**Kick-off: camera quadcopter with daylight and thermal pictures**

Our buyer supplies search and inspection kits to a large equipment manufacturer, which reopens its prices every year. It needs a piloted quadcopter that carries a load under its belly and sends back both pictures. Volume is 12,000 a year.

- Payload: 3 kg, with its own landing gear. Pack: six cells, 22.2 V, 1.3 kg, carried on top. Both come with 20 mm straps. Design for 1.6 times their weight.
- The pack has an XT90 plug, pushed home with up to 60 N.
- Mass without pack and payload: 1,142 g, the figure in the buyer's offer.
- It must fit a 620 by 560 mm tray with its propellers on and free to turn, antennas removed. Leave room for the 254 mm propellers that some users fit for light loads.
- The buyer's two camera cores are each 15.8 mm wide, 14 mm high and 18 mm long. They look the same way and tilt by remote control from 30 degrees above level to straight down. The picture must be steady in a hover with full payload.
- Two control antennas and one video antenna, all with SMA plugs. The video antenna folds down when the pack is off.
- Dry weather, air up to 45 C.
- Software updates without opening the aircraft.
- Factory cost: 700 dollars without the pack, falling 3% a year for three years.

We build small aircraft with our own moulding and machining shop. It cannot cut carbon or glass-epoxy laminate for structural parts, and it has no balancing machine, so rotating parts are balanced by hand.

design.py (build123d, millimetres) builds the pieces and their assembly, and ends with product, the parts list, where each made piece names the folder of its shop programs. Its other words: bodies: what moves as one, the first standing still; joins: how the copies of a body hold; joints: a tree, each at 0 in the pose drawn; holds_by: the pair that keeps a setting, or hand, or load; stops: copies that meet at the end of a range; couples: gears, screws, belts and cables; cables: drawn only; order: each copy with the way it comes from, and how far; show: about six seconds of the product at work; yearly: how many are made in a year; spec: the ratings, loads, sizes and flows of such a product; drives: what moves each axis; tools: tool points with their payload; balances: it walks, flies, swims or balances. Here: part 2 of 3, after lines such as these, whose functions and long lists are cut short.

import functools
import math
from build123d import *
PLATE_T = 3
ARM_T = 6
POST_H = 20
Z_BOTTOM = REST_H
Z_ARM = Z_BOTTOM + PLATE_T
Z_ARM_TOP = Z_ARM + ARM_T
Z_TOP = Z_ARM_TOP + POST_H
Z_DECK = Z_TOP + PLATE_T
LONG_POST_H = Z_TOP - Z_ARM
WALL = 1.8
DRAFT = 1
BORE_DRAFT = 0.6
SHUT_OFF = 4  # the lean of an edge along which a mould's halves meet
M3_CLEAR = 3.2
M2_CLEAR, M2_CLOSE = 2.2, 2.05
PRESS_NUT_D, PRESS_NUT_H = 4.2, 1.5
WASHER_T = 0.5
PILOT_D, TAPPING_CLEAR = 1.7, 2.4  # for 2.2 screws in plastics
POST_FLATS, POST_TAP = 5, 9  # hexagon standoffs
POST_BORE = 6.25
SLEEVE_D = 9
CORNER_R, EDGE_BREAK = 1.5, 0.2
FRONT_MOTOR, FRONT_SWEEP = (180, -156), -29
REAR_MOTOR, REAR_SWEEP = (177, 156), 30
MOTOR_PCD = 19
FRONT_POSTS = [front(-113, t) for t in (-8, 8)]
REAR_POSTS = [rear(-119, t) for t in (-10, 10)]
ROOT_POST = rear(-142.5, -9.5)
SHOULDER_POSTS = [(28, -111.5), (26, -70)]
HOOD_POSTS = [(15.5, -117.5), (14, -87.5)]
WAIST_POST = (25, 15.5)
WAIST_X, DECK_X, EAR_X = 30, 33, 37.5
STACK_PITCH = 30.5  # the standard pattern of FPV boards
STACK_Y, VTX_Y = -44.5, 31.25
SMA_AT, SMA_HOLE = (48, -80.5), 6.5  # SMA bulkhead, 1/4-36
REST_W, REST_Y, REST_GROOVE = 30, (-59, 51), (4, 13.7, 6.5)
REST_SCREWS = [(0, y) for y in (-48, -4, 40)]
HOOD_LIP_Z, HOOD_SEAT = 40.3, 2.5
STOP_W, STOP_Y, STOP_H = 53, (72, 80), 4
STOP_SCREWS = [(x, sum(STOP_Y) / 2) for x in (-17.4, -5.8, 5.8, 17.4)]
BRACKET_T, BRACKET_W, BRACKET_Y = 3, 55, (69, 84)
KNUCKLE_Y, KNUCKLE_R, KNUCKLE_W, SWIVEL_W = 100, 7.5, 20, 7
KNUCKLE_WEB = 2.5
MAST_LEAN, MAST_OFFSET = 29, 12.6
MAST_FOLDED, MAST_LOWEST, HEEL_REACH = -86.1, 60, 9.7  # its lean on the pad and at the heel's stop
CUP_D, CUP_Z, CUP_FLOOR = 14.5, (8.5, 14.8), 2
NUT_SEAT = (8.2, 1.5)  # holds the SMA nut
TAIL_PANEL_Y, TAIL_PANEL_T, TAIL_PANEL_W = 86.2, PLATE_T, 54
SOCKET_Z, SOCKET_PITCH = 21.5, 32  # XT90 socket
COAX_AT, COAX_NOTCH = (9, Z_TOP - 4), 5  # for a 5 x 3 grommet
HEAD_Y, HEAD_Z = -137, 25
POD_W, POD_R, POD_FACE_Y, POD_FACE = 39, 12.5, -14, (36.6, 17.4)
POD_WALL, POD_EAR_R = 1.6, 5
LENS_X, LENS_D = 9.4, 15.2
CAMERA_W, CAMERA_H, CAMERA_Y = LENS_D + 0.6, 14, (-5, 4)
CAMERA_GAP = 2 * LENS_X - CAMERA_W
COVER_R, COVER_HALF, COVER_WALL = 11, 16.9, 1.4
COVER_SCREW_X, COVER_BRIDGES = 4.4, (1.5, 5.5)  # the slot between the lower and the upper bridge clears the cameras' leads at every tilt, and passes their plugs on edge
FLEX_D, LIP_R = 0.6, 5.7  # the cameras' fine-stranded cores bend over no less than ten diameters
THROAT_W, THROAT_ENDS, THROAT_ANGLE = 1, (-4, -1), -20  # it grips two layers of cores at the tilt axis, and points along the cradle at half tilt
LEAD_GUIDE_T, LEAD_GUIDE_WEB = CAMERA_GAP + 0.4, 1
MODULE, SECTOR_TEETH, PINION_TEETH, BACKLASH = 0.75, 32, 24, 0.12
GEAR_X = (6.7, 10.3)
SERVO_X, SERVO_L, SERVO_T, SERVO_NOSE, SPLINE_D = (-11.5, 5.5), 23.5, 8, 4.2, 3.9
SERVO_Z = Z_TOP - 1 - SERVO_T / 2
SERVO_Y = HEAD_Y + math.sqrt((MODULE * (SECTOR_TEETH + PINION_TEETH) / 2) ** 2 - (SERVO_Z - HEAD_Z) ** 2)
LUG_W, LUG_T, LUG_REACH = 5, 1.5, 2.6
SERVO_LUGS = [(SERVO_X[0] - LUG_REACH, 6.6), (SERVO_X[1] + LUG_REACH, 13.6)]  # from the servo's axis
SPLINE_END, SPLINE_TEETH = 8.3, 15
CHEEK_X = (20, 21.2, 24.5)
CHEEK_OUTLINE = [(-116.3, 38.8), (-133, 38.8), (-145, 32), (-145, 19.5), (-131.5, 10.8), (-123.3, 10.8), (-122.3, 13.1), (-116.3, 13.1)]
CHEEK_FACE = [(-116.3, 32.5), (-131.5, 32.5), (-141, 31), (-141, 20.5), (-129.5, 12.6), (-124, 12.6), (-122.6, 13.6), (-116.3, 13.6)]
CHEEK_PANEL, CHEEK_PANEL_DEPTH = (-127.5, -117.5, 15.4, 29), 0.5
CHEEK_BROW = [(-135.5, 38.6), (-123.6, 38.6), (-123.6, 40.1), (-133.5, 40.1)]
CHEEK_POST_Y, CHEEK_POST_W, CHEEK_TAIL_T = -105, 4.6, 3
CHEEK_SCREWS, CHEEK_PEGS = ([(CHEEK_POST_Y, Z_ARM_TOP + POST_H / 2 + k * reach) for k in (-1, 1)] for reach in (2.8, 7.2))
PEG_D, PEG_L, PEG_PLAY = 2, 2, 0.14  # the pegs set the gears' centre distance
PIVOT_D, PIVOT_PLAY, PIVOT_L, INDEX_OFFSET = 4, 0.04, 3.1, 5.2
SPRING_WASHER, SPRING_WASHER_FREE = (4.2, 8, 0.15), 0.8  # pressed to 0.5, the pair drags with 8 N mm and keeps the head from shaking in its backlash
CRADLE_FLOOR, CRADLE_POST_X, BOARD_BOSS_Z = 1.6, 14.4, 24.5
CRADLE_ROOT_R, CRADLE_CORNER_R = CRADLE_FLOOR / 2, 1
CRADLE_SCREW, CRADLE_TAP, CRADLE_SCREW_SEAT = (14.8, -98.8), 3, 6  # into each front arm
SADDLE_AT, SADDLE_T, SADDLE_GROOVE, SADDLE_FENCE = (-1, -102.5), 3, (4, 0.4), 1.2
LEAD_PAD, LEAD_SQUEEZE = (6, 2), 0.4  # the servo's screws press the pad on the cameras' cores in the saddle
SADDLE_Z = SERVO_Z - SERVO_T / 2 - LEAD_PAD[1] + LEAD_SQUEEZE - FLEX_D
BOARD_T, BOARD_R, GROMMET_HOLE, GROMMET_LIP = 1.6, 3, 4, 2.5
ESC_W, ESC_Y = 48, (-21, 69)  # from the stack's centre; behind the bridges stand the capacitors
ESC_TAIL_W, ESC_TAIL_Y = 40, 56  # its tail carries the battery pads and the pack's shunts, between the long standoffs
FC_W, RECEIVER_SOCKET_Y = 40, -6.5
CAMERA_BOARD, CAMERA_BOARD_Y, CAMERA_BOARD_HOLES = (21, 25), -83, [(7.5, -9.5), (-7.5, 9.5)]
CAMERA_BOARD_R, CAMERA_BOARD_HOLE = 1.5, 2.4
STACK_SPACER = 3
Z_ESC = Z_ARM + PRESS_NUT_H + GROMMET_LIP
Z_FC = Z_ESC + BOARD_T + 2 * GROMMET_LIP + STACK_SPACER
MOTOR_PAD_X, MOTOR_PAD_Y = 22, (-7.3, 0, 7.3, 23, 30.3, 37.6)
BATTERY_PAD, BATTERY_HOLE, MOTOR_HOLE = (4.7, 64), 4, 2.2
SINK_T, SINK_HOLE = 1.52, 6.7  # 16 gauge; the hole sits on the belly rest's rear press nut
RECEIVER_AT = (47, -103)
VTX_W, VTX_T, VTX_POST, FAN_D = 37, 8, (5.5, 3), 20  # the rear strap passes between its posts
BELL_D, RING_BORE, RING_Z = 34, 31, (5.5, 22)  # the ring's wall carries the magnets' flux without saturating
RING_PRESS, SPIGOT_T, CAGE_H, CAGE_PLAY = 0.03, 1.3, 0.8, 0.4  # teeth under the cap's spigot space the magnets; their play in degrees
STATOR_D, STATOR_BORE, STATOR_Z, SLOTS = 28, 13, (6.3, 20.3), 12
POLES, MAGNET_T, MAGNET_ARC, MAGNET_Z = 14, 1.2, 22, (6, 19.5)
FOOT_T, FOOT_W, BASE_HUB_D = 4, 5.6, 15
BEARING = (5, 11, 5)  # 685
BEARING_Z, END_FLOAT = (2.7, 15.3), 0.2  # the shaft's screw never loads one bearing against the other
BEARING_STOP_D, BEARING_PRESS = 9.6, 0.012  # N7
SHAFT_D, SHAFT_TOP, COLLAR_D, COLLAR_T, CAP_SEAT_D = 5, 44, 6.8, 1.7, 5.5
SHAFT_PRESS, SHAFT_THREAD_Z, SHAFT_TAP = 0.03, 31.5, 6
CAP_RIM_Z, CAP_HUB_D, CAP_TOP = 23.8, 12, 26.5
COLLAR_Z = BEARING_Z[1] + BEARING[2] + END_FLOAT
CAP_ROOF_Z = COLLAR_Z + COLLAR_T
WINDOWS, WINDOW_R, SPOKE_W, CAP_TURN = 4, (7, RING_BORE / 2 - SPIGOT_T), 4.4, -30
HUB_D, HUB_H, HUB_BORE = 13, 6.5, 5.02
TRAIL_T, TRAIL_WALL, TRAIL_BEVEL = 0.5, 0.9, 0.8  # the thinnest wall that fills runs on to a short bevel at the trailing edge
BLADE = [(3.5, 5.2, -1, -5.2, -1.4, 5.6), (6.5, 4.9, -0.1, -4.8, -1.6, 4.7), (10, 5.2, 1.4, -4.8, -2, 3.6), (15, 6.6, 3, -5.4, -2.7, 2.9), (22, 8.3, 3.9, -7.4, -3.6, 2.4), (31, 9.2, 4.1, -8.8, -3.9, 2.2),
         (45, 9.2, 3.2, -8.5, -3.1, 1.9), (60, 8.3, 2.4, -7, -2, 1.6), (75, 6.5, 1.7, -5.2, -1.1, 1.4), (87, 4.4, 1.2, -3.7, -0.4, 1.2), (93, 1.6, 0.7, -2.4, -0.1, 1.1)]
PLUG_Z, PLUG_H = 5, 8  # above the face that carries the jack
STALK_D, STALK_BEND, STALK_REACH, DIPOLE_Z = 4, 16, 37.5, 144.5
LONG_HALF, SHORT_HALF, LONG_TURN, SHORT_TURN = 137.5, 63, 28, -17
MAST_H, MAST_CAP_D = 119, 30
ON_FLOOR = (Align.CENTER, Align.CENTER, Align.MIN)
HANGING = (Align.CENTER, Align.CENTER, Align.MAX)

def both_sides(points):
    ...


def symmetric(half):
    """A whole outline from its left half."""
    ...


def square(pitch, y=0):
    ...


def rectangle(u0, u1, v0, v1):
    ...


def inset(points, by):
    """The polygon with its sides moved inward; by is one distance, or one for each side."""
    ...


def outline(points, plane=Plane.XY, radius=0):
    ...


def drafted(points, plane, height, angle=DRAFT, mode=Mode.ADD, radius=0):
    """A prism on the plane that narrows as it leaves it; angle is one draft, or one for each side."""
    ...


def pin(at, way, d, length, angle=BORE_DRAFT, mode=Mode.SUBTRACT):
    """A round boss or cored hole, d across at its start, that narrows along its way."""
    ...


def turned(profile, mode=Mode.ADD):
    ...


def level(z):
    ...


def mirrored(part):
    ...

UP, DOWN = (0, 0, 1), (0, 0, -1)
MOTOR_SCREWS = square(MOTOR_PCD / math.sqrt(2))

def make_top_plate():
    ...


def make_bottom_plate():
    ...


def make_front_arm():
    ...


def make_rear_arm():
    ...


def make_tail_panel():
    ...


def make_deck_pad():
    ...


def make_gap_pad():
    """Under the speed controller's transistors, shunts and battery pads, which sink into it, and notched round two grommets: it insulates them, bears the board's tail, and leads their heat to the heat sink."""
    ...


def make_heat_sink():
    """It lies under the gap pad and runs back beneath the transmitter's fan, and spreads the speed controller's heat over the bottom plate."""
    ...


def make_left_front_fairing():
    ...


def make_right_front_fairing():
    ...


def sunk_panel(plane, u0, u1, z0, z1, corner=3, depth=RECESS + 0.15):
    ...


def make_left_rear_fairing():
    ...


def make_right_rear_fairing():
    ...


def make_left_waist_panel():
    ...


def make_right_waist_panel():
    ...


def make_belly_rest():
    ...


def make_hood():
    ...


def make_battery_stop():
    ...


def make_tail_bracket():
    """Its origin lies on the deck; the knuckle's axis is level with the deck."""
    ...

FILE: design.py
def make_antenna_swivel():
    """About the knuckle's axis, with the antenna along z."""
    z0, z1 = CUP_Z
    with BuildPart() as swivel:
        with BuildSketch(Plane.YZ):
            Circle(KNUCKLE_R)
            add(outline([(0, 0), (KNUCKLE_R, 0), (KNUCKLE_R - 0.2, z1 - 1), (4.5, z1 - 1), (1, KNUCKLE_R - 0.5)]))
            add(outline([(-HEEL_REACH, -PLATE_T), (0.5 - HEEL_REACH, -PLATE_T - 1.3), (-4, -6), (-4, -PLATE_T)]), rotation=MAST_LOWEST)  # heel that stops under the top plate
        extrude(amount=SWIVEL_W / 2, both=True)
        pin((0, MAST_OFFSET, z0), UP, CUP_D, z1 - z0, DRAFT, Mode.ADD)
        pin((0, MAST_OFFSET, z1), DOWN, CUP_D - 3.6, z1 - z0 - CUP_FLOOR - NUT_SEAT[1], DRAFT)
        with BuildSketch(level(z0 + CUP_FLOOR)), Locations((0, MAST_OFFSET)):
            RegularPolygon(NUT_SEAT[0] / 2, 6, major_radius=False)
        extrude(amount=NUT_SEAT[1], mode=Mode.SUBTRACT)
        pin((0, MAST_OFFSET, z0 + CUP_FLOOR), DOWN, SMA_HOLE + 0.05, CUP_FLOOR)
        for side in (-1, 1):
            with BuildPart(mode=Mode.SUBTRACT):  # cored
                pin((side * SWIVEL_W / 2, 0, 0), (-side, 0, 0), 2 * KNUCKLE_R - 4, 2.3, DRAFT, Mode.ADD)
                pin((side * SWIVEL_W / 2, 0, 0), (-side, 0, 0), 6.6, 2.3, -DRAFT)
            pin((side * SWIVEL_W / 2, 0, 0), (-side, 0, 0), M3_CLEAR + 0.1, SWIVEL_W / 2)
    return swivel.part


# ---- Head: the pod's pieces are built about its tilt axis ----

def pod_plane(y):
    return Plane.XZ.offset(-y)


def pod_body(under=0.0):
    w, h = POD_FACE
    reach, corner = math.hypot(POD_FACE_Y, h / 2), math.atan2(h / 2, -POD_FACE_Y)
    touch = corner + math.acos(POD_R / reach)  # where the top leaves the barrel toward the face
    with BuildPart() as body:
        for y, width, height in ((POD_FACE_Y, w, h + 0.6), (0, POD_W, 2 * POD_R + 3.5)):
            with BuildSketch(pod_plane(y)):
                RectangleRounded(width - 2 * under, height - 2 * under, h / 2 - under)
        loft(ruled=True)
        with BuildSketch(Plane.YZ):
            Circle(POD_R - under)
            r, face = POD_R - under, POD_FACE_Y + under
            y, z = -r * math.cos(touch), r * math.sin(touch)
            low = z + (face - y) / math.tan(touch)
            add(outline([(face, -low), (y, -z), (y, z), (face, low)]))
        extrude(amount=POD_W, both=True, mode=Mode.INTERSECT)
    return body.part


def make_pod_shell():
    inner = LENS_X + LENS_D / 2 + 0.15
    with BuildPart() as shell:
        add(pod_body())
        with BuildPart(mode=Mode.SUBTRACT):
            add(pod_body(POD_WALL))
            drafted(rectangle(-inner - 0.15, inner + 0.15, -POD_R - 2, POD_R + 2), pod_plane(0), -POD_FACE_Y, BORE_DRAFT, Mode.INTERSECT)
        for side in (-1, 1):
            pin((side * LENS_X, POD_FACE_Y, 0), (0, 1, 0), LENS_D + 0.1, -POD_FACE_Y, -BORE_DRAFT)
            with BuildPart():  # ear with the pivot's seat
                pin((side * (inner + 0.15), 0, 0), (side, 0, 0), 2 * POD_EAR_R, POD_W / 2 - inner - 0.15, 0, Mode.ADD)
            pin((side * POD_W / 2, 0, 0), (-side, 0, 0), M2_CLEAR, 3, 0)
    return shell.part


def gear_outline(teeth, drawn, first):
    """Involute teeth, 20 degrees, from the angle first; fewer than all make a sector."""
    pitch = MODULE * teeth / 2
    base, root, tip = pitch * math.cos(math.radians(20)), pitch - 1.25 * MODULE, pitch + MODULE
    involute = lambda r: math.degrees(math.tan(a := math.acos(min(base / r, 1))) - a)
    half = lambda r: math.degrees((math.pi * MODULE - BACKLASH) / 4 / pitch) + involute(pitch) - involute(r)
    at = lambda r, a: (r * math.cos(math.radians(a)), r * math.sin(math.radians(a)))
    with BuildSketch() as tooth:
        with BuildLine():
            for side in (-1, 1):
                Line(at(root - 0.3, side * half(base)), at(base, side * half(base)))
                ThreePointArc(*(at(r, side * half(r)) for r in (base, pitch, tip)))
            Line(at(tip, -half(tip)), at(tip, half(tip)))
            Line(at(root - 0.3, -half(base)), at(root - 0.3, half(base)))
        make_face()
    with BuildSketch() as gear:
        with PolarLocations(0, drawn, first, drawn * 360 / teeth):
            add(tooth.sketch)
    return gear.sketch


MESH_ANGLE = math.degrees(math.atan2(SERVO_Z - HEAD_Z, SERVO_Y - HEAD_Y))


def cover_body(under=0.0):
    with BuildPart() as body:
        Cylinder(COVER_R - under, 2 * COVER_HALF, rotation=(0, 90, 0))
        drafted(rectangle(under - COVER_HALF, COVER_HALF - under, -COVER_R - 1, COVER_R + 1), pod_plane(0), -COVER_R - 1, mode=Mode.INTERSECT)
    return body.part


def camera_room():
    with BuildPart() as room:
        drafted(rectangle(-POD_W, POD_W, -CAMERA_H / 2 - 0.5, CAMERA_H / 2 + 0.5), pod_plane(0), -CAMERA_Y[1] - 0.15, SHUT_OFF)
    return room.part


def cover_slot():
    with BuildPart() as slot:
        drafted(rectangle(-CAMERA_GAP / 2, CAMERA_GAP / 2, -POD_R, POD_R), pod_plane(COVER_BRIDGES[0]), -COVER_R, -BORE_DRAFT)
        drafted(rectangle(-POD_R, POD_R, CAMERA_H / 2, 2 * POD_R), pod_plane(0), -COVER_BRIDGES[1], mode=Mode.SUBTRACT)
    return slot.part


def make_pod_cover():
    with BuildPart() as cover:
        add(cover_body())
        add(cover_body(COVER_WALL), mode=Mode.SUBTRACT)
        add(camera_room(), mode=Mode.SUBTRACT)
        extrude(Plane.YZ.offset(GEAR_X[0]) * gear_outline(SECTOR_TEETH, 14, MESH_ANGLE - 9 * 360 / SECTOR_TEETH), GEAR_X[1] - GEAR_X[0], dir=(1, 0, 0))
        for x in (-COVER_SCREW_X, COVER_SCREW_X):
            pin((x, CAMERA_Y[1], 0), (0, 1, 0), 6, COVER_R - CAMERA_Y[1] - 0.8, -DRAFT, Mode.ADD)
            pin((x, CAMERA_Y[1] + 2, 0), (0, 1, 0), 4, COVER_R, -BORE_DRAFT)
            pin((x, CAMERA_Y[1], 0), (0, 1, 0), M2_CLOSE + 0.05, 2, 0)
        add(cover_slot(), mode=Mode.SUBTRACT)
    return cover.part


THROAT = Rot(THROAT_ANGLE, 0, 0)


def make_lead_guide():
    """Two round lips on a web, squeezed between the cameras and shut in by the cover. The cores are pressed into its throat from the open side."""
    (entry, mouth), reach, side = THROAT_ENDS, LIP_R + THROAT_W / 2, Plane.YZ.offset(-LEAD_GUIDE_T / 2)
    with BuildPart() as guide:
        with BuildSketch(side) as lips:
            with Locations((mouth, reach), (mouth, -reach)):
                Circle(LIP_R)
                Rectangle(2 * LIP_R, 2 * LIP_R, align=(Align.MAX, Align.CENTER))
            add(outline(rectangle(entry, COVER_R, -COVER_R, COVER_R)), mode=Mode.INTERSECT)
            Circle(COVER_R - COVER_WALL, mode=Mode.INTERSECT)
            fillet(lips.vertices().group_by(Axis.X)[0], 0.8)
        extrude(amount=LEAD_GUIDE_T)
        extrude(outline(rectangle(entry + 1, mouth + 2.5, -2, 2), side), LEAD_GUIDE_WEB, dir=(1, 0, 0))
    return guide.part


def spline(x):
    """The section of a micro servo's output."""
    corners = [(SPLINE_D / 2 - 0.25 * (k % 2), k * math.pi / SPLINE_TEETH) for k in range(2 * SPLINE_TEETH)]
    return outline([(r * math.cos(a), r * math.sin(a)) for r, a in corners], Plane.YZ.offset(x))


def make_pinion():
    """Along x about the servo's axis, with a gap toward the sector's tooth."""
    x0, x1 = GEAR_X
    with BuildPart() as pinion:
        pin((x0, 0, 0), (1, 0, 0), MODULE * (PINION_TEETH - 2.5), x1 - x0, 0, Mode.ADD)
        extrude(Plane.YZ.offset(x0) * gear_outline(PINION_TEETH, PINION_TEETH, MESH_ANGLE + 180 / PINION_TEETH), x1 - x0, dir=(1, 0, 0))
        extrude(spline(x0), SPLINE_END - x0, dir=(1, 0, 0), mode=Mode.SUBTRACT)
        pin((x0, 0, 0), (1, 0, 0), M2_CLEAR, x1 - x0, 0)
        pin((x1, 0, 0), (-1, 0, 0), 12, 1, 10)
    return pinion.part


def cheek_body(under=0.0):
    x0, x1, x2 = CHEEK_X
    rounds = lambda r: [0, 3, r - under, r - under, 3, 0, 0, 0]
    with BuildPart() as body:
        loft([outline(inset(CHEEK_OUTLINE, under), Plane.YZ.offset(x0), rounds(8)), outline(inset(CHEEK_OUTLINE, under + 0.1), Plane.YZ.offset(x1 - under * 0.4), rounds(7.9)),
              outline(inset(CHEEK_FACE, under * 0.6 + 0.2), Plane.YZ.offset(x2 - under), rounds(5))], ruled=True)
    return body.part


def cheek_pocket():
    with BuildPart() as pocket:
        drafted(rectangle(-129.5, -118.3, 15, 33.5), Plane.YZ.offset(CHEEK_X[0]), CHEEK_X[2] - CHEEK_X[0] - WALL, 20, radius=2.5)
    return pocket.part


@functools.cache
def make_left_cheek():
    x0, _, x2 = CHEEK_X
    axis = lambda x, y=HEAD_Y: (x, y, HEAD_Z)
    with BuildPart() as cheek:
        add(cheek_body())
        add(cheek_pocket(), mode=Mode.SUBTRACT)
        drafted(rectangle(CHEEK_OUTLINE[0][0] - 1, CHEEK_POST_Y + CHEEK_POST_W / 2 + 1, Z_ARM_TOP + 0.2, Z_TOP - 0.2), Plane.YZ.offset(x0), CHEEK_TAIL_T)
        drafted(CHEEK_BROW, Plane.YZ.offset(x0), -8.5, BORE_DRAFT)
        drafted([(-135.5, 38.6), (-134, 37), (-123.6, 37), *CHEEK_BROW[2:]], Plane.YZ.offset(x0), 1.2, 20)
        sunk_panel(Plane.YZ.offset(x2), *CHEEK_PANEL, 1.5, CHEEK_PANEL_DEPTH)
        pin(axis(x2), (-1, 0, 0), 5.2, x2 - POD_W / 2 - PIVOT_L + 0.1, DRAFT)
        pin(axis(x2), (-1, 0, 0), PIVOT_D, x2 - x0, 0)
        pin(axis(x2, HEAD_Y + INDEX_OFFSET), (-1, 0, 0), 3.2, 1.5, DRAFT)
        for y, z in CHEEK_SCREWS:
            pin((x0, y, z), (1, 0, 0), TAPPING_CLEAR, CHEEK_TAIL_T, 0)
        for y, z in CHEEK_PEGS:
            pin((x0, y, z), (-1, 0, 0), PEG_D, PEG_L - 0.3, 0, Mode.ADD)
            pin((x0 - PEG_L + 0.3, y, z), (-1, 0, 0), PEG_D, 0.3, 45, Mode.ADD)
    return cheek.part


def make_right_cheek():
    return mirrored(make_left_cheek())


def make_pivot_sleeve():
    with BuildPart() as sleeve:
        Cylinder((PIVOT_D - PIVOT_PLAY) / 2, PIVOT_L, align=ON_FLOOR)
        chamfer(sleeve.edges().filter_by(GeomType.CIRCLE), EDGE_BREAK)
        Hole(M2_CLOSE / 2)
    return sleeve.part


LUG_CORE = (2.4, 4.5)  # the pin from below that shortens each pilot hole of the servo's screws


def upstand(xs, ys, top):
    """A drafted wall of the cradle, from its underside up to a height."""
    extrude(outline(rectangle(*sorted(xs), *ys), level(Z_ARM_TOP)), top - Z_ARM_TOP, taper=BORE_DRAFT)


def make_servo_cradle():
    side_x, top = CHEEK_X[0], Z_ARM_TOP + CRADLE_FLOOR
    y0, y1, shelf = SERVO_Y - SERVO_NOSE, SERVO_Y - SERVO_NOSE + SERVO_L, SERVO_Z - SERVO_T / 2
    floor, waist = level(Z_ARM_TOP), CRADLE_SCREW[1] + 4
    (saddle_x, saddle_y), (groove, depth) = SADDLE_AT, SADDLE_GROOVE
    with BuildPart() as walls:
        for side in (-1, 1):
            upstand((side * CRADLE_POST_X, side * (side_x + 0.3)), (CHEEK_POST_Y - CHEEK_POST_W / 2, CHEEK_POST_Y + CHEEK_POST_W / 2), Z_TOP - 0.2)
        for x, way, (lug_x, lug_y) in zip(SERVO_X, (-1, 1), SERVO_LUGS):  # each bearer has a shelf, a fence behind the servo, and a boss under one of its lugs
            upstand((x - way * 2, x + way * 0.1), (y0 + 4, y1 + 1), shelf)
            upstand((x - way * 2, x + way * 0.1), (y1 - 0.1, y1 + 1.8), shelf + 3)
            upstand((x - way, lug_x + way * 2.3), (SERVO_Y + lug_y - 2.3, SERVO_Y + lug_y + 2.3), shelf)
        x = SERVO_X[0]  # a shelf and two fences take the servo's front corner
        upstand((x - 1.5, x + 2), (y0 - 1.6, y0 + 5), shelf)
        upstand((x - 1.5, x + 2), (y0 - 1.6, y0 + 0.05), shelf + 3)
        upstand((x - 1.5, x + 0.05), (y0 - 1.6, y0 + 2), shelf + 3)
        rib = (saddle_x - groove / 2 - SADDLE_FENCE, SERVO_X[1] - 1)  # under the servo, from one bearer
        upstand(rib, (saddle_y - SADDLE_T / 2, saddle_y + SADDLE_T / 2), SADDLE_Z + depth)
        fillet(walls.edges().filter_by(lambda edge: edge.is_interior and edge.length > 5), CRADLE_CORNER_R)
    with BuildPart() as cradle:
        add(walls.part)
        for x, y in CAMERA_BOARD_HOLES:
            pin((x, CAMERA_BOARD_Y + y, Z_ARM_TOP), UP, 4.8, BOARD_BOSS_Z - Z_ARM_TOP, DRAFT, Mode.ADD)
        upstands = cradle.part
        drafted(rectangle(-DECK_X, DECK_X, HEAD_Y, 0), floor, CRADLE_FLOOR)  # the floor is trimmed after the roots are rounded
        deck = cradle.faces().filter_by_position(Axis.Z, top - 0.1, top + 0.1).sort_by(SortBy.AREA)[-1]
        fillet([edge for wire in deck.inner_wires() for edge in wire.edges()], CRADLE_ROOT_R)
        plan = symmetric([(12, -122), (side_x - 0.3, -118), (side_x - 0.3, waist - 2), (side_x - 2.3, waist), (10.6, waist + 1), (10.6, CAMERA_BOARD_Y + CAMERA_BOARD[1] / 2)])
        drafted(plan, floor, POST_H, mode=Mode.INTERSECT)
        add(upstands)
        for x, y in both_sides(HOOD_POSTS[:1]):
            pin((x, y, Z_ARM_TOP), UP, SLEEVE_D - 0.3, 5, DRAFT, Mode.ADD)
        for side in (-1, 1):
            with Locations((side * (side_x + 1), CHEEK_POST_Y, Z_TOP)):
                Box(2, 6, POST_H, align=HANGING, mode=Mode.SUBTRACT)
            for y, z in CHEEK_SCREWS:
                pin((side * side_x, y, z), (-side, 0, 0), PILOT_D, 6, 0)
            for y, z in CHEEK_PEGS:
                pin((side * side_x, y, z), (-side, 0, 0), PEG_D + PEG_PLAY, PEG_L + 1, 0)
            pin((side * CRADLE_SCREW[0], CRADLE_SCREW[1], Z_ARM_TOP), UP, M3_CLEAR, CRADLE_FLOOR, 0)
            pin((side * CRADLE_SCREW[0], CRADLE_SCREW[1], top), UP, CRADLE_SCREW_SEAT, CRADLE_ROOT_R, -DRAFT)
        for lug_x, lug_y in SERVO_LUGS:
            pin((lug_x, SERVO_Y + lug_y, shelf), DOWN, PILOT_D, shelf - Z_ARM_TOP, 0)
            pin((lug_x, SERVO_Y + lug_y, Z_ARM_TOP), UP, *LUG_CORE)
        with BuildSketch(Plane.YZ.offset(saddle_x)), Locations((saddle_y, SADDLE_Z)):  # a crowned groove in the rib, for the cameras' cores
            Rectangle(2 * SADDLE_T, 4 * depth)
            with Locations((0, -SADDLE_T)):
                Circle(SADDLE_T, mode=Mode.SUBTRACT)
        extrude(amount=groove / 2, both=True, mode=Mode.SUBTRACT)
        for x, y in both_sides(HOOD_POSTS[:1]):
            pin((x, y, Z_ARM_TOP), UP, POST_BORE, POST_H, -BORE_DRAFT)
        for x, y in CAMERA_BOARD_HOLES:
            pin((x, CAMERA_BOARD_Y + y, Z_ARM_TOP), UP, PILOT_D, BOARD_BOSS_Z - Z_ARM_TOP, 0)
    return cradle.part


# ---- Motors and propellers: -x points along the arm to the fuselage ----

def foot_outline():
    with BuildSketch() as feet:
        Circle(BASE_HUB_D / 2 + 0.3)
        for angle in (45, -45):
            SlotCenterToCenter(MOTOR_PCD, FOOT_W, rotation=angle)
        fillet([v for v in feet.vertices() if math.hypot(v.X, v.Y) < MOTOR_PCD / 2 - 1], 1.6)
    return feet.sketch

def base_bore():
    """Radius and height, from the foot to the top: a bearing seat each side of a stop."""
    seat, stop, top = (BEARING[1] - BEARING_PRESS) / 2, BEARING_STOP_D / 2, BEARING_Z[1] + BEARING[2]
    return [(seat + 0.3, 0), (seat, 0.3), (seat, BEARING_Z[0] + BEARING[2]), (stop, BEARING_Z[0] + BEARING[2]), (stop, BEARING_Z[1]), (seat, BEARING_Z[1]), (seat, top - 0.2), (seat + 0.2, top)]


def base_tube():
    tube, top = STATOR_BORE / 2 - 0.02, BEARING_Z[1] + BEARING[2]
    return [(tube - 0.3, top), (tube, top - 0.3), (tube, STATOR_Z[0]), (BASE_HUB_D / 2, STATOR_Z[0]), (BASE_HUB_D / 2, FOOT_T)]


def make_motor_base():
    with BuildPart() as base:
        extrude(foot_outline(), FOOT_T)
        turned([(0, FOOT_T), (0, base_tube()[0][1]), *base_tube()])
        turned([(0, 0), *base_bore(), (0, base_bore()[-1][1])], Mode.SUBTRACT)
        with Locations(*MOTOR_SCREWS):
            Hole(1.5)
    return base.part


def cap_profile():
    """Radius and height: the underside from the bore outward, then the top back to it."""
    hub, rim, spigot, bore = CAP_HUB_D / 2, BELL_D / 2, (RING_BORE + RING_PRESS) / 2, CAP_SEAT_D / 2
    joint, foot, inner = RING_Z[1], MAGNET_Z[1] - CAGE_H, RING_BORE / 2 - SPIGOT_T
    under = [(bore + 0.3, CAP_ROOF_Z), (inner, CAP_ROOF_Z), (inner, foot), (spigot - 0.3, foot), (spigot, MAGNET_Z[1]), (spigot, joint), (rim - 0.2, joint), (rim, joint + 0.2)]
    over = [(rim, CAP_RIM_Z - 1), (rim - 1, CAP_RIM_Z), (WINDOW_R[1], CAP_RIM_Z), (hub, CAP_RIM_Z + 1), (hub, CAP_TOP - 0.3), (hub - 0.3, CAP_TOP), (bore, CAP_TOP)]
    return under, over


def window_outline():
    with BuildSketch() as windows:
        Circle(WINDOW_R[1])
        Circle(WINDOW_R[0], mode=Mode.SUBTRACT)
        with PolarLocations(BELL_D / 4, WINDOWS):
            Rectangle(BELL_D / 2, SPOKE_W, mode=Mode.SUBTRACT)
        fillet(windows.vertices(), 2)
    return windows.sketch


def magnet_seat():
    """The gap between two of the cap's teeth, about the x axis."""
    half = BELL_D / 2 * math.tan(math.radians(MAGNET_ARC + CAGE_PLAY) / 2)
    with BuildPart() as seat:
        extrude(outline([(0, 0), (BELL_D / 2, -half), (BELL_D / 2, half)], level(MAGNET_Z[1])), 2 * CAGE_H, dir=DOWN)
        Cylinder(WINDOW_R[0], 2 * CAP_TOP, mode=Mode.SUBTRACT)
    return seat.part


def make_bell_cap():
    under, over = cap_profile()
    with BuildPart() as cap:
        turned([(CAP_SEAT_D / 2, under[0][1] + 0.3), *under, *over])
        with PolarLocations(0, POLES):
            add(magnet_seat(), mode=Mode.SUBTRACT)
        extrude(window_outline(), CAP_TOP, mode=Mode.SUBTRACT)
    return cap.part


def make_magnet_ring():
    with BuildPart() as ring:
        turned(rectangle(RING_BORE / 2, BELL_D / 2, *RING_Z))
        chamfer(ring.edges().group_by(Axis.Z)[-1], EDGE_BREAK)
    return ring.part


def shaft_profile():
    """Radius and height, from the lower end to the tip."""
    r, seat, collar, low = SHAFT_D / 2, (CAP_SEAT_D + SHAFT_PRESS) / 2, COLLAR_Z, BEARING_Z[0]
    return [(r - 0.3, low), (r, low + 0.3), (r, collar), (COLLAR_D / 2, collar), (COLLAR_D / 2, collar + COLLAR_T), (seat, collar + COLLAR_T), (seat, CAP_TOP - 0.8), (r, CAP_TOP - 0.2), (r, SHAFT_TOP - 0.6), (r - 0.6, SHAFT_TOP)]


def make_motor_shaft():
    with BuildPart() as shaft:
        turned([(0, BEARING_Z[0]), *shaft_profile(), (0, SHAFT_TOP)])
        pin((0, 0, BEARING_Z[0]), UP, 2.5, SHAFT_TAP, 0)
        pin((0, 0, BEARING_Z[0]), UP, 2.05, SHAFT_TAP + 1.5, 0)
    return shaft.part


def blade_section(r, lead_y, lead_z, trail_y, trail_z, thick):
    along = lambda f, rise: (r, lead_y + f * (trail_y - lead_y), lead_z + f * (trail_z - lead_z) + rise)
    swell, land, bevel = thick - TRAIL_WALL, TRAIL_T / 2, 1 - TRAIL_BEVEL / (lead_y - trail_y)
    with BuildLine() as section:  # round at the nose
        back = Bezier(along(0, 0), along(0, 0.45 * thick), along(0.3, TRAIL_WALL + 1.3 * swell), along(0.65, TRAIL_WALL - land + 0.6 * swell), along(bevel, TRAIL_WALL - land))
        face = Bezier(along(0, 0), along(0, -0.3 * thick), along(0.3, -land - 0.35 * swell), along(0.7, -land - 0.1 * swell), along(1, -land))
        Polyline(back @ 1, along(1, land), face @ 1)
    return Face(section.wire())


@functools.cache
def make_blade():
    with BuildPart() as blade:
        loft([blade_section(*row) for row in BLADE])
    return blade.part


@functools.cache
def make_anticlockwise_propeller():
    with BuildPart() as propeller:
        for way in (UP, DOWN):
            pin((0, 0, 0), way, HUB_D, HUB_H / 2, mode=Mode.ADD)
        with PolarLocations(0, 2):
            add(make_blade())
        Hole(HUB_BORE / 2)
    return propeller.part


def make_clockwise_propeller():
    return mirrored(make_anticlockwise_propeller())


# ---- Circuit boards ----

def bare_board(corners, radius, holes, d):
    with BuildPart() as board:
        extrude(outline(corners, radius=radius), BOARD_T)
        with Locations(*holes):
            Hole(d / 2)
    return board.part


ESC_OUTLINE = symmetric([(ESC_W / 2, ESC_Y[0]), (ESC_W / 2, ESC_TAIL_Y - (ESC_W - ESC_TAIL_W) / 2), (ESC_TAIL_W / 2, ESC_TAIL_Y), (ESC_TAIL_W / 2, ESC_Y[1])])
FC_OUTLINE = rectangle(-FC_W / 2, FC_W / 2, -FC_W / 2, FC_W / 2)
CAMERA_BOARD_OUTLINE = rectangle(*(side * size / 2 for size in CAMERA_BOARD for side in (-1, 1)))


def make_speed_controller():
    with BuildPart() as board:
        add(bare_board(ESC_OUTLINE, BOARD_R, square(STACK_PITCH), GROMMET_HOLE))
        with Locations(*both_sides([BATTERY_PAD])):
            Hole(BATTERY_HOLE / 2)
        with Locations(*both_sides([(MOTOR_PAD_X, y) for y in MOTOR_PAD_Y])):
            Hole(MOTOR_HOLE / 2)
    return board.part


def make_flight_controller():
    return bare_board(FC_OUTLINE, BOARD_R, square(STACK_PITCH), GROMMET_HOLE)


def make_camera_board():
    return bare_board(CAMERA_BOARD_OUTLINE, CAMERA_BOARD_R, CAMERA_BOARD_HOLES, CAMERA_BOARD_HOLE)


# ---- Bought parts ----

def hexagon(across, z, height, mode=Mode.ADD):
    with BuildSketch(level(z)) as sketch:
        RegularPolygon(across / 2, 6, major_radius=False)
    extrude(sketch.sketch, height, mode=mode)


def make_button_screw(d, length):
    r, h, key = {2.5: (2.35, 1.4, 1.5), 3: (2.85, 1.65, 2)}[d]
    with BuildPart() as screw:
        with BuildSketch(Plane.XZ):
            with BuildLine():
                Polyline((0.4 * r, h), (0, h), (0, -length), (d / 2 - 0.3, -length), (d / 2, 0.3 - length), (d / 2, 0), (r, 0), (r, 0.25))
                RadiusArc((r, 0.25), (0.4 * r, h), -1.2 * r)
            make_face()
        revolve(axis=Axis.Z)
        hexagon(key * 0.95, h - 1, 1, Mode.SUBTRACT)
    return screw.part


def make_cap_screw(d, length):
    r, key = {2: (1.9, 1.5), 3: (2.75, 2.5)}[d]
    with BuildPart() as screw:
        turned([(0, -length), (d / 2 - 0.25, -length), (d / 2, 0.25 - length), (d / 2, 0), (r, 0), (r, d - 0.2), (r - 0.2, d), (0, d)])
        hexagon(key, d / 2, d, Mode.SUBTRACT)
    return screw.part


def make_countersunk_screw(length):
    with BuildPart() as screw:
        turned([(0, -length), (1.2, -length), (1.5, 0.3 - length), (1.5, -1.86), (3.36, 0), (0, 0)])
        hexagon(2, -1.2, 1.2, Mode.SUBTRACT)
    return screw.part


def make_tapping_screw(length):
    with BuildPart() as screw:
        turned([(0, -length), (0.2, -length), (1.1, 1.76 - length), (1.1, 0), (2.1, 0), (2.1, 1.05), (1.4, 1.83), (0, 1.83)])
        with Locations((0, 0, 1.83)):
            Box(2.2, 0.5, 2, mode=Mode.SUBTRACT)
            Box(0.5, 2.2, 2, mode=Mode.SUBTRACT)
    return screw.part


def make_lock_nut():
    with BuildPart() as nut:
        hexagon(5.5, 0, 2.4)
        turned([(0, 2.4), (2.6, 2.4), (2.2, 4), (0, 4)])
        Hole(1.5)
    return nut.part


def make_press_nut():
    with BuildPart() as nut:
        turned([(1.5, -0.9), (PRESS_NUT_D / 2, -0.9), (PRESS_NUT_D / 2, 0), (3.15, 0), (3.15, PRESS_NUT_H), (1.5, PRESS_NUT_H)])
    return nut.part


def make_ring(bore, d, height):
    with BuildPart() as ring:
        turned(rectangle(bore / 2, d / 2, 0, height))
    return ring.part


def make_standoff(height):
    with BuildPart() as post:
        hexagon(POST_FLATS, 0, height)
        for z, way in ((0, UP), (height, DOWN)):
            pin((0, 0, z), way, 3, POST_TAP, 0)
    return post.part


def make_spring_washer():
    """Bowed about y, at its free height, with its middle at z = 0."""
    (bore, d, t), rise = SPRING_WASHER, SPRING_WASHER_FREE / 2
    with BuildPart() as washer:
        with BuildSketch(Plane.XZ):
            with BuildLine():
                bows = [ThreePointArc((-d / 2 - 0.01, z - rise), (0, z + rise - t), (d / 2 + 0.01, z - rise)) for z in (0, t)]
                for end in (0, 1):
                    Line(*(bow @ end for bow in bows))
            make_face()
        extrude(amount=d, both=True)
        Cylinder(d / 2, 4 * rise, mode=Mode.INTERSECT)
        Hole(bore / 2)
    return washer.part


def make_grommet():
    waist, top = GROMMET_HOLE / 2, 2 * GROMMET_LIP + BOARD_T
    with BuildPart() as grommet:
        turned([(1.5, 0), (3, 0), (3, GROMMET_LIP), (waist, GROMMET_LIP), (waist, top - GROMMET_LIP), (3, top - GROMMET_LIP), (3, top), (1.5, top)])
    return grommet.part


def make_coax_grommet():
    hole, bore, d, lip = COAX_NOTCH, 3, 8, 1.5
    with BuildPart() as grommet:
        with Locations((0, 0, lip / 2), (0, 0, -TAIL_PANEL_T - lip / 2)):
            Cylinder(d / 2, lip)
        fillet(grommet.edges(), 0.4 * lip)
        Cylinder(hole / 2, TAIL_PANEL_T, align=HANGING)
        Hole(bore / 2)
        fillet(grommet.edges().filter_by(GeomType.CIRCLE).filter_by(lambda edge: abs(edge.radius - bore / 2) < 0.01), 0.2 * lip)
        Box(0.3, d, 4 * d, align=(Align.CENTER, Align.MIN, Align.CENTER), mode=Mode.SUBTRACT)  # the slit faces the deck
    return grommet.part


def make_propeller_nut():
    with BuildPart() as nut:
        hexagon(8, 1, 4.6)
        turned([(0, 0), (5.8, 0), (5.8, 0.8), (4, 2), (3.8, 5.6), (3.8, 7), (3.2, 7.6), (0, 7.6)])
        Hole(SHAFT_D / 2)
    return nut.part


TOOTH_W, YOKE_R, SHOE_R, COIL_END = 2.4, 8, 13.1, 1.4


def make_stator():
    with BuildPart() as stator:
        with BuildSketch(level(STATOR_Z[0])):
            Circle(STATOR_D / 2)
            Circle(SHOE_R, mode=Mode.SUBTRACT)
            with PolarLocations(SHOE_R, SLOTS, 180 / SLOTS):
                Rectangle(3, 1.5, mode=Mode.SUBTRACT)
            with PolarLocations((YOKE_R + SHOE_R) / 2, SLOTS):
                Rectangle(SHOE_R - YOKE_R + 0.6, TOOTH_W)
            Circle(YOKE_R)
            Circle(STATOR_BORE / 2, mode=Mode.SUBTRACT)
        extrude(amount=STATOR_Z[1] - STATOR_Z[0])
    return stator.part


def make_windings():
    z0, z1 = STATOR_Z
    with BuildPart() as coil:
        for r, width in ((YOKE_R + 0.1, 4), (SHOE_R - 0.5, 6.2)):
            with BuildSketch(Plane.YZ.offset(r)), Locations((0, (z0 + z1) / 2)):
                RectangleRounded(width, z1 - z0 + 2 * COIL_END, 1.6)
        loft(ruled=True)
        with Locations((SHOE_R, 0, z0)):
            Box(STATOR_D, TOOTH_W, z1 - z0, align=ON_FLOOR, mode=Mode.SUBTRACT)
    with BuildPart() as windings:
        with PolarLocations(0, SLOTS):
            add(coil.part)
        turned(rectangle(YOKE_R - 0.2, YOKE_R + 0.9, z0 - 1.2, z0 - 0.3))  # links between the coils
        with Locations((-11, 0, 0.1)):
            Box(2.4, 6.4, z0 - 1.2, align=ON_FLOOR)  # the three phase ends
    return windings.part


def make_magnet():
    outer = RING_BORE / 2 - 0.03
    with BuildPart() as magnet:
        revolve(outline(rectangle(outer - MAGNET_T, outer, *MAGNET_Z), Plane.XZ), Axis.Z, MAGNET_ARC)
    return magnet.part


def make_camera(side):
    """Core and lens barrel, about the tilt axis; side 1 is the daylight camera."""
    x, (y0, y1) = side * LENS_X, CAMERA_Y
    with BuildPart() as camera:
        with BuildSketch(pod_plane(y1)), Locations((x, 0)):
            RectangleRounded(CAMERA_W, CAMERA_H, 4.5)
        extrude(amount=y1 - y0)
        pin((x, y0, 0), (0, -1, 0), LENS_D, y0 - POD_FACE_Y, 0, Mode.ADD)
        if side > 0:
            pin((x, POD_FACE_Y, 0), (0, 1, 0), 10, 4, 25)
            for angle in range(0, 360, 90):
                pin((x + 6.4 * math.cos(math.radians(angle)), POD_FACE_Y, 6.4 * math.sin(math.radians(angle))), (0, 1, 0), 1.2, 1, 0)
        else:
            pin((x, POD_FACE_Y, 0), (0, 1, 0), 14.4, 2.5, 30)
        pin((x + side * CAMERA_W / 2, 0, 0), (-side, 0, 0), 2, 6, 0)
        pin((side * COVER_SCREW_X, y1, 0), (0, -1, 0), 2, 4, 0)
    return camera.part


def make_lens(side):
    r, depth, crown = (3, 4, 1.2) if side > 0 else (5.6, 2.5, 1.8)
    with BuildPart() as lens:
        with BuildSketch(Plane((side * LENS_X, POD_FACE_Y + depth, 0))):
            with BuildLine():
                Polyline((0, -crown), (0, 0), (r, 0))
                TangentArc((0, -crown), (r, 0), tangent=(1, 0))
            make_face()
        revolve(axis=Axis((side * LENS_X, 0, 0), (0, 1, 0)))
    return lens.part


def make_servo_case():
    x0, x1 = SERVO_X
    with BuildPart() as case:
        with BuildSketch(Plane.YZ.offset(x0)), Locations((SERVO_L / 2 - SERVO_NOSE, 0)):
            RectangleRounded(SERVO_L, SERVO_T, 0.6)
        extrude(amount=x1 - x0)
        with BuildSketch(level(-SERVO_T / 2)):
            for (x, y), turn in zip(SERVO_LUGS, (180, 0)):
                with Locations(Location((x, y), turn)):
                    Circle(LUG_W / 2)
                    Rectangle(LUG_REACH, LUG_W, align=(Align.MAX, Align.CENTER))
                    Circle(TAPPING_CLEAR / 2, mode=Mode.SUBTRACT)
        extrude(amount=LUG_T)
        pin((x1, 0, 0), (1, 0, 0), 7, 0.9, 0, Mode.ADD)
        pin((x1 + 0.9, 0, 0), (-1, 0, 0), SPLINE_D + 0.1, 4, 0)
    return case.part


def make_servo_output():
    with BuildPart() as output:
        pin((SERVO_X[1] - 3, 0, 0), (1, 0, 0), SPLINE_D, 4, 0, Mode.ADD)
        extrude(spline(SERVO_X[1] + 1), SPLINE_END - SERVO_X[1] - 1, dir=(1, 0, 0))
        pin((SPLINE_END, 0, 0), (-1, 0, 0), 2, 4, 0)
    return output.part


def make_lead_pad():
    with BuildPart() as pad:
        Cylinder(LEAD_PAD[0] / 2, LEAD_PAD[1], align=HANGING)
        fillet(pad.edges().sort_by(Axis.Z)[0], 0.5)
    return pad.part


def make_receiver():
    with BuildPart() as receiver:
        Box(19, 11, 3.5, align=HANGING)
        fillet(receiver.edges().filter_by(Axis.X), 1)
    return receiver.part


def make_video_transmitter():
    """It hangs from z = 0 by four tapped posts."""
    low = -VTX_POST[1] - VTX_T
    with BuildPart() as transmitter:
        with BuildSketch(level(low)):
            RectangleRounded(VTX_W, VTX_W, 3)
        extrude(amount=VTX_T)
        with Locations((0, 0, low)), GridLocations(0, 3, 1, 8):
            Box(VTX_W, 1.8, 3, align=ON_FLOOR, mode=Mode.SUBTRACT)  # cooling fins
        pin((0, 0, low), UP, FAN_D, 4.5, 0)  # its fan draws from below and blows along the fins to the fairings' vents, away from the capacitors
        pin((0, 0, low + 0.3), UP, 0.45 * FAN_D, 4.2, 0, Mode.ADD)
        with BuildSketch(level(low + 0.5)), PolarLocations(0.3 * FAN_D, 7):
            Rectangle(0.35 * FAN_D, 0.6, rotation=25)
        extrude(amount=3.5)
        for x, y in square(STACK_PITCH):
            pin((x, y, 0), DOWN, *VTX_POST, 0, Mode.ADD)
            pin((x, y, 0), DOWN, 3, 6.5, 0)
    return transmitter.part


def make_battery_socket():
    """XT90: the flange bears on z = 0, the shroud points to +z and the solder cups to -z."""
    with BuildPart() as socket:
        with BuildSketch():
            SlotOverall(SOCKET_PITCH + 9, 14)
        extrude(amount=-4)
        with BuildSketch(level(-11)):
            RectangleRounded(23, 12, 1.5)
        extrude(amount=15)
        with BuildSketch(level(4)):
            RectangleRounded(20.6, 9.6, 1)
            with GridLocations(11, 0, 2, 1):
                Circle(2.25, mode=Mode.SUBTRACT)
        extrude(amount=-11, mode=Mode.SUBTRACT)
        for side in (-1, 1):
            pin((side * 5.5, 0, -11), DOWN, 5.5, 4, 0, Mode.ADD)
            pin((side * SOCKET_PITCH / 2, 0, 0), DOWN, 3, 4, 0)
    return socket.part


SMA_D, SMA_THREAD = 6.35, 12


def make_sma_jack():
    with BuildPart() as jack:
        hexagon(8, -2, 2)
        turned([(0, -7), (1.5, -7), (1.5, -2), (SMA_D / 2, -2), (SMA_D / 2, SMA_THREAD), (0, SMA_THREAD)])
    return jack.part


def make_sma_nut():
    with BuildPart() as nut:
        hexagon(8, 0, 1.8)
        Hole(SMA_D / 2)
    return nut.part


def make_sma_plug():
    with BuildPart() as plug:
        hexagon(8, 1.5, PLUG_H - 1.5)
        turned([(0, 0), (3.8, 0), (3.8, 1.5), (0, 1.5)])
        turned([(4, PLUG_H), (5, PLUG_H), (5, PLUG_H - 0.7)], Mode.SUBTRACT)
        pin((0, 0, 0), UP, SMA_D, SMA_THREAD - PLATE_T - PLUG_Z, 0)
    return plug.part


STALK_H = DIPOLE_Z - Z_DECK - PLUG_Z


def make_dipole_stalk():
    """From the plug's top, bent toward +y."""
    with BuildPart() as stalk:
        with BuildLine(Plane.YZ) as path:
            FilletPolyline((0, PLUG_H), (0, STALK_H), (STALK_REACH - 12, STALK_H), radius=STALK_BEND)
        with BuildSketch(level(PLUG_H)):
            Circle(STALK_D / 2)
        sweep(path=path.wire())
        pin((0, 0, PLUG_H), UP, STALK_D + 0.5, 14, 0, Mode.ADD)
    return stalk.part


def make_dipole(half):
    with BuildPart() as dipole:
        tee = [(-12, 2.4), (-8, 5), (-3.8, 5), (-3.8, 10.5), (-2, 12.5), (2, 12.5), (3.8, 10.5)]
        extrude(outline([*tee, *((y, -z) for y, z in reversed(tee))], Plane((0, STALK_REACH, STALK_H), (0, 1, 0), (1, 0, 0)), 0.6), 2.4, both=True)
        for way in (1, -1):
            at = lambda z: (0, STALK_REACH, STALK_H + way * z)
            pin(at(0), (0, 0, way), 2.2, half - 1, 0, Mode.ADD)
            pin(at(half - 13.5), (0, 0, way), 2.7, 13.5, 0, Mode.ADD)
            for z, length in ((13.5, 5.5), (7.4, 1.4), (5.4, 1.4), (3.4, 3.4)):
                pin(at(half - z), (0, 0, way), 3.3, length, 0, Mode.ADD)
    return dipole.part


MAST_NECK = MAST_H - 21


def make_video_stalk():
    with BuildPart() as stalk:
        turned([(0, PLUG_H), (2.7, PLUG_H), (2.7, PLUG_H + 9), (2.3, PLUG_H + 9.5), (2.3, PLUG_H + 18), (2, PLUG_H + 18), (2, MAST_NECK), (0, MAST_NECK)])
    return stalk.part


def make_video_cap():
    r = MAST_CAP_D / 2
    with BuildPart() as cap:
        with BuildSketch(Plane.XZ):
            with BuildLine():
                Polyline((0, MAST_H), (0, MAST_NECK), (2.3, MAST_NECK))
                ThreePointArc((2.3, MAST_NECK), (4.5, MAST_NECK + 5.5), (r - 2, MAST_NECK + 9.5))
                ThreePointArc((r - 2, MAST_NECK + 9.5), (r, MAST_NECK + 11.5), (r - 0.7, MAST_NECK + 13))
                Spline((r - 0.7, MAST_NECK + 13), (r - 2.5, MAST_H - 3), (r - 7, MAST_H - 0.5), (0, MAST_H), tangents=((0, 1), (-1, 0)))
            make_face()
        revolve(axis=Axis.Z)
        for angle in range(0, 180, 60):
            extrude(outline(symmetric([(2, MAST_NECK + 1), (5, MAST_NECK + 4.5), (r - 3, MAST_NECK + 9.6)]), Plane.XZ.rotated((0, 0, angle))), 0.5, both=True)
    return cap.part


# ---- Places ----

def pointing(at, way):
    """The place of a part whose +z is to point that way."""
    return Plane(at, z_dir=way).location


def above(points, z):
    return [Location((x, y, z)) for x, y in points]


def below(points, z):
    return [pointing((x, y, z), DOWN) for x, y in points]


# name, axis, the arm's direction, the blade's direction, clockwise
ROTORS = [("front left", FRONT_MOTOR, FRONT_SWEEP, -38.5, True), ("front right", (-FRONT_MOTOR[0], FRONT_MOTOR[1]), 180 - FRONT_SWEEP, 55.5, False),
          ("rear right", (-REAR_MOTOR[0], REAR_MOTOR[1]), 180 - REAR_SWEEP, -38.5, True), ("rear left", REAR_MOTOR, REAR_SWEEP, 50.5, False)]
MOTORS = [Location((*at, Z_ARM_TOP), (0, 0, arm)) for _, at, arm, _, _ in ROTORS]
BELLS = [Location((*at, Z_ARM_TOP), (0, 0, blade)) for _, at, _, blade, _ in ROTORS]
HEAD, SERVO = Location((0, HEAD_Y, HEAD_Z)), Location((0, SERVO_Y, SERVO_Z))
SWIVEL = Location((0, KNUCKLE_Y, Z_DECK), (-MAST_LEAN, 0, 0))
JACKS = [Location((SMA_AT[0], SMA_AT[1], Z_TOP), (0, 0, SHORT_TURN)), Location((-SMA_AT[0], SMA_AT[1], Z_TOP), (0, 0, LONG_TURN)), SWIVEL * Pos(0, MAST_OFFSET, CUP_Z[0])]
SHORT_AERIAL, LONG_AERIAL, VIDEO_AERIAL = (jack * Pos(0, 0, PLATE_T + PLUG_Z) for jack in JACKS)
TAIL = Location((0, TAIL_PANEL_Y + TAIL_PANEL_T, 0), (90, 0, 0))
STACK = square(STACK_PITCH, STACK_Y)
DECK_POSTS = both_sides([*FRONT_POSTS, *REAR_POSTS, ROOT_POST, *SHOULDER_POSTS])
ARM_ONLY_POSTS, PLATE_POSTS = both_sides([*FRONT_POSTS, ROOT_POST]), both_sides([*REAR_POSTS, *SHOULDER_POSTS, *HOOD_POSTS])

if __name__ == "__main__":
    front_arm, rear_arm, standoff, long_standoff = make_front_arm(), make_rear_arm(), make_standoff(POST_H), make_standoff(LONG_POST_H)
    base, stator, windings, cap, ring, magnet, shaft = make_motor_base(), make_stator(), make_windings(), make_bell_cap(), make_magnet_ring(), make_magnet(), make_motor_shaft()
    inner_ring, outer_ring = make_ring(BEARING[0], 7.26, BEARING[2]), make_ring(7.3, BEARING[1], BEARING[2])
    clockwise, anticlockwise, propeller_nut = make_clockwise_propeller(), make_anticlockwise_propeller(), make_propeller_nut()
    m3x6, m3x8, m3x10, m3x12, m3x16 = (make_button_screw(3, length) for length in (6, 8, 10, 12, 16))
    shaft_screw, shaft_washer, rest_screw, stack_screw = make_button_screw(2.5, 5), make_ring(2.7, 6, WASHER_T), make_countersunk_screw(8), make_countersunk_screw(25)
    washer, lock_nut, press_nut, grommet, spacer = make_ring(M3_CLEAR, 7, WASHER_T), make_lock_nut(), make_press_nut(), make_grommet(), make_ring(M3_CLEAR, 6, STACK_SPACER)
    sleeve, pivot_screw, cover_screw, tapping_screw = make_pivot_sleeve(), make_cap_screw(2, 10), make_cap_screw(2, 5), make_tapping_screw(6.5)
    cheek_screw, spring_washer = make_tapping_screw(9.5), make_spring_washer()
    jack, jack_nut, plug, stalk, receiver = make_sma_jack(), make_sma_nut(), make_sma_plug(), make_dipole_stalk(), make_receiver()
    on_prop = Pos(0, 0, CAP_TOP + HUB_H / 2)
    lug = SWIVEL_W / 2 + KNUCKLE_WEB
    assembly = Compound(children=[
        Location((0, 0, Z_BOTTOM)) * make_bottom_plate(),  # Bottom plate-1
        Location((0, 0, Z_TOP)) * make_top_plate(),  # Top plate-1
        Location((0, 0, Z_ARM)) * front_arm,  # Front arm-1
        Location((0, 0, Z_ARM_TOP), (0, 180, 0)) * front_arm,  # Front arm-2
        Location((0, 0, Z_ARM)) * rear_arm,  # Rear arm-1
        Location((0, 0, Z_ARM_TOP), (0, 180, 0)) * rear_arm,  # Rear arm-2
        *[place * standoff for place in above(ARM_ONLY_POSTS + PLATE_POSTS, Z_ARM_TOP)],  # Standoff
        *[place * long_standoff for place in above(both_sides([WAIST_POST]), Z_ARM)],  # Long standoff
        *[place * m3x12 for place in below(ARM_ONLY_POSTS, Z_ARM)],  # Arm screw
        *[place * m3x16 for place in below(PLATE_POSTS, Z_BOTTOM)],  # Frame screw
        *[place * m3x8 for place in below(both_sides([WAIST_POST]), Z_BOTTOM)],  # Waist screw
        *[place * m3x8 for place in above(DECK_POSTS + both_sides([WAIST_POST]), Z_DECK)],  # Deck screw
        Location() * make_left_front_fairing(),  # Left front fairing-1
        Location() * make_right_front_fairing(),  # Right front fairing-1
        Location() * make_left_rear_fairing(),  # Left rear fairing-1
        Location() * make_right_rear_fairing(),  # Right rear fairing-1
        Location() * make_left_waist_panel(),  # Left waist panel-1
        Location() * make_right_waist_panel(),  # Right waist panel-1
        Location() * make_hood(),  # Hood-1
        *[place * m3x12 for place in above(both_sides(HOOD_POSTS), Z_DECK + HOOD_SEAT)],  # Hood screw
        Location((0, 0, Z_DECK)) * make_deck_pad(),  # Deck pad-1
        Location() * make_belly_rest(),  # Belly rest-1
        *[place * rest_screw for place in below(REST_SCREWS, REST_GROOVE[2])],  # Rest screw
        *[place * press_nut for place in above(REST_SCREWS + STACK, Z_ARM) + below(STOP_SCREWS, Z_TOP)],  # Press nut
        Location((0, 0, Z_DECK)) * make_tail_bracket(),  # Tail bracket-1
        Location((0, 0, Z_DECK + BRACKET_T)) * make_battery_stop(),  # Battery stop-1
        *[place * m3x10 for place in above(STOP_SCREWS, Z_DECK + BRACKET_T + STOP_H - 2)],  # Stop screw
        SWIVEL * make_antenna_swivel(),  # Antenna swivel-1
        *[pointing((side * lug, KNUCKLE_Y, Z_DECK), (side, 0, 0)) * washer for side in (1, -1)],  # Knuckle washer
        pointing((lug + WASHER_T, KNUCKLE_Y, Z_DECK), (1, 0, 0)) * make_cap_screw(3, 18),  # Knuckle bolt-1
        pointing((-lug - WASHER_T, KNUCKLE_Y, Z_DECK), (-1, 0, 0)) * lock_nut,  # Knuckle nut-1
        TAIL * make_tail_panel(),  # Tail panel-1
        TAIL * Pos(*COAX_AT, TAIL_PANEL_T) * make_coax_grommet(),  # Coax grommet-1
        Location((0, TAIL_PANEL_Y, SOCKET_Z), (-90, 0, 0)) * make_battery_socket(),  # Battery socket-1
        *[pointing((x, TAIL_PANEL_Y + TAIL_PANEL_T, z), (0, 1, 0)) * m3x8 for x, z in both_sides([(SOCKET_PITCH / 2, SOCKET_Z)])],  # Socket screw
        *[motor * base for motor in MOTORS],  # Motor base
        *[motor * place * m3x10 for motor in MOTORS for place in below(MOTOR_SCREWS, -ARM_T)],  # Motor screw
        *[motor * stator for motor in MOTORS],  # Stator
        *[motor * windings for motor in MOTORS],  # Windings
        *[motor * Pos(0, 0, z) * outer_ring for motor in MOTORS for z in BEARING_Z],  # Bearing outer ring
        *[bell * Pos(0, 0, z) * inner_ring for bell in BELLS for z in BEARING_Z],  # Bearing inner ring
        *[bell * shaft for bell in BELLS],  # Motor shaft
        *[bell * Pos(0, 0, BEARING_Z[0] - WASHER_T) * shaft_washer for bell in BELLS],  # Shaft washer
        *[bell * pointing((0, 0, BEARING_Z[0] - WASHER_T), DOWN) * shaft_screw for bell in BELLS],  # Shaft screw
        *[bell * Rot(0, 0, CAP_TURN) * cap for bell in BELLS],  # Bell cap
        *[bell * ring for bell in BELLS],  # Magnet ring
        *[bell * Rot(0, 0, CAP_TURN - MAGNET_ARC / 2 + k * 360 / POLES) * magnet for bell in BELLS for k in range(POLES)],  # Magnet
        *[bell * on_prop * clockwise for bell in BELLS[::2]],  # Clockwise propeller
        *[bell * on_prop * anticlockwise for bell in BELLS[1::2]],  # Anticlockwise propeller
        *[bell * Pos(0, 0, CAP_TOP + HUB_H) * propeller_nut for bell in BELLS],  # Propeller nut
        Location() * make_servo_cradle(),  # Servo cradle-1
        *[place * m3x6 for place in above(both_sides([CRADLE_SCREW]), Z_ARM_TOP + CRADLE_FLOOR)],  # Cradle screw
        Location() * make_left_cheek(),  # Left cheek-1
        Location() * make_right_cheek(),  # Right cheek-1
        *[pointing((side * (CHEEK_X[0] + CHEEK_TAIL_T), y, z), (side, 0, 0)) * cheek_screw for side in (1, -1) for y, z in CHEEK_SCREWS],  # Cheek screw
        SERVO * make_servo_case(),  # Servo case-1
        SERVO * make_servo_output(),  # Servo output-1
        Location((*SADDLE_AT, SERVO_Z - SERVO_T / 2)) * make_lead_pad(),  # Lead pad-1
        *[SERVO * place * tapping_screw for place in above(SERVO_LUGS, LUG_T - SERVO_T / 2)],  # Servo screw

        SERVO * make_pinion(),  # Pinion-1
        SERVO * pointing((GEAR_X[1] - 1, 0, 0), (1, 0, 0)) * make_cap_screw(2, 4),  # Pinion screw-1
        HEAD * make_pod_shell(),  # Pod shell-1
        HEAD * make_pod_cover(),  # Pod cover-1
        HEAD * THROAT * make_lead_guide(),  # Lead guide-1
        HEAD * make_camera(1),  # Daylight camera-1
        HEAD * make_lens(1),  # Daylight lens-1
        HEAD * make_camera(-1),  # Thermal camera-1
        HEAD * make_lens(-1),  # Thermal lens-1
        *[HEAD * pointing((side * COVER_SCREW_X, CAMERA_Y[1] + 2, 0), (0, 1, 0)) * cover_screw for side in (1, -1)],  # Cover screw
        *[HEAD * pointing((side * POD_W / 2, 0, 0), (side, 0, 0)) * sleeve for side in (1, -1)],  # Pivot sleeve
        *[HEAD * pointing((side * (POD_W / 2 + CHEEK_X[0]) / 2, 0, 0), (side, 0, 0)) * spring_washer for side in (1, -1)],  # Pivot spring washer
        *[HEAD * pointing((side * (POD_W / 2 + PIVOT_L), 0, 0), (side, 0, 0)) * pivot_screw for side in (1, -1)],  # Pivot screw
        Location((0, CAMERA_BOARD_Y, BOARD_BOSS_Z)) * make_camera_board(),  # Camera board-1
        *[Location((x, CAMERA_BOARD_Y + y, BOARD_BOSS_Z + BOARD_T)) * tapping_screw for x, y in CAMERA_BOARD_HOLES],  # Board screw
        *[place * stack_screw for place in below(STACK, Z_BOTTOM)],  # Stack screw
        *[place * grommet for z in (Z_ESC, Z_FC) for place in above(STACK, z - GROMMET_LIP)],  # Grommet
        Location((0, 0, Z_ARM)) * make_heat_sink(),  # Heat sink-1
        Location((0, STACK_Y, Z_ARM + SINK_T)) * make_gap_pad(),  # Gap pad-1
        Location((0, STACK_Y, Z_ESC)) * make_speed_controller(),  # Speed controller-1
        *[place * spacer for place in above(STACK, Z_ESC + BOARD_T + GROMMET_LIP)],  # Stack spacer
        Location((0, STACK_Y, Z_FC)) * make_flight_controller(),  # Flight controller-1
        *[place * lock_nut for place in above(STACK, Z_FC + BOARD_T + GROMMET_LIP)],  # Stack lock nut
        *[place * receiver for place in above(both_sides([RECEIVER_AT]), Z_TOP)],  # Receiver
        Location((0, VTX_Y, Z_TOP)) * make_video_transmitter(),  # Video transmitter-1
        *[place * m3x8 for place in above(square(STACK_PITCH, VTX_Y), Z_DECK)],  # Transmitter screw
        *[place * jack for place in JACKS],  # Antenna jack
        *[place * Pos(0, 0, wall) * jack_nut for place, wall in zip(JACKS, (PLATE_T, PLATE_T, CUP_FLOOR))],  # Jack nut
        SHORT_AERIAL * plug,  # Short dipole plug-1
        SHORT_AERIAL * stalk,  # Short dipole stalk-1
        SHORT_AERIAL * make_dipole(SHORT_HALF),  # Short dipole-1
        LONG_AERIAL * plug,  # Long dipole plug-1
        LONG_AERIAL * stalk,  # Long dipole stalk-1
        LONG_AERIAL * make_dipole(LONG_HALF),  # Long dipole-1
        VIDEO_AERIAL * plug,  # Video antenna plug-1
        VIDEO_AERIAL * make_video_stalk(),  # Video antenna stalk-1
        VIDEO_AERIAL * make_video_cap(),  # Video antenna cap-1
    ])


# ---- Product ----

def copies(piece, first, last=None):
    return [f"{piece}-{k}" for k in range(first, (last or first) + 1)]


def share(piece, motor, each=1):
    """The copies of a piece that belong to one motor, counted from 0."""
    return copies(piece, motor * each + 1, (motor + 1) * each)
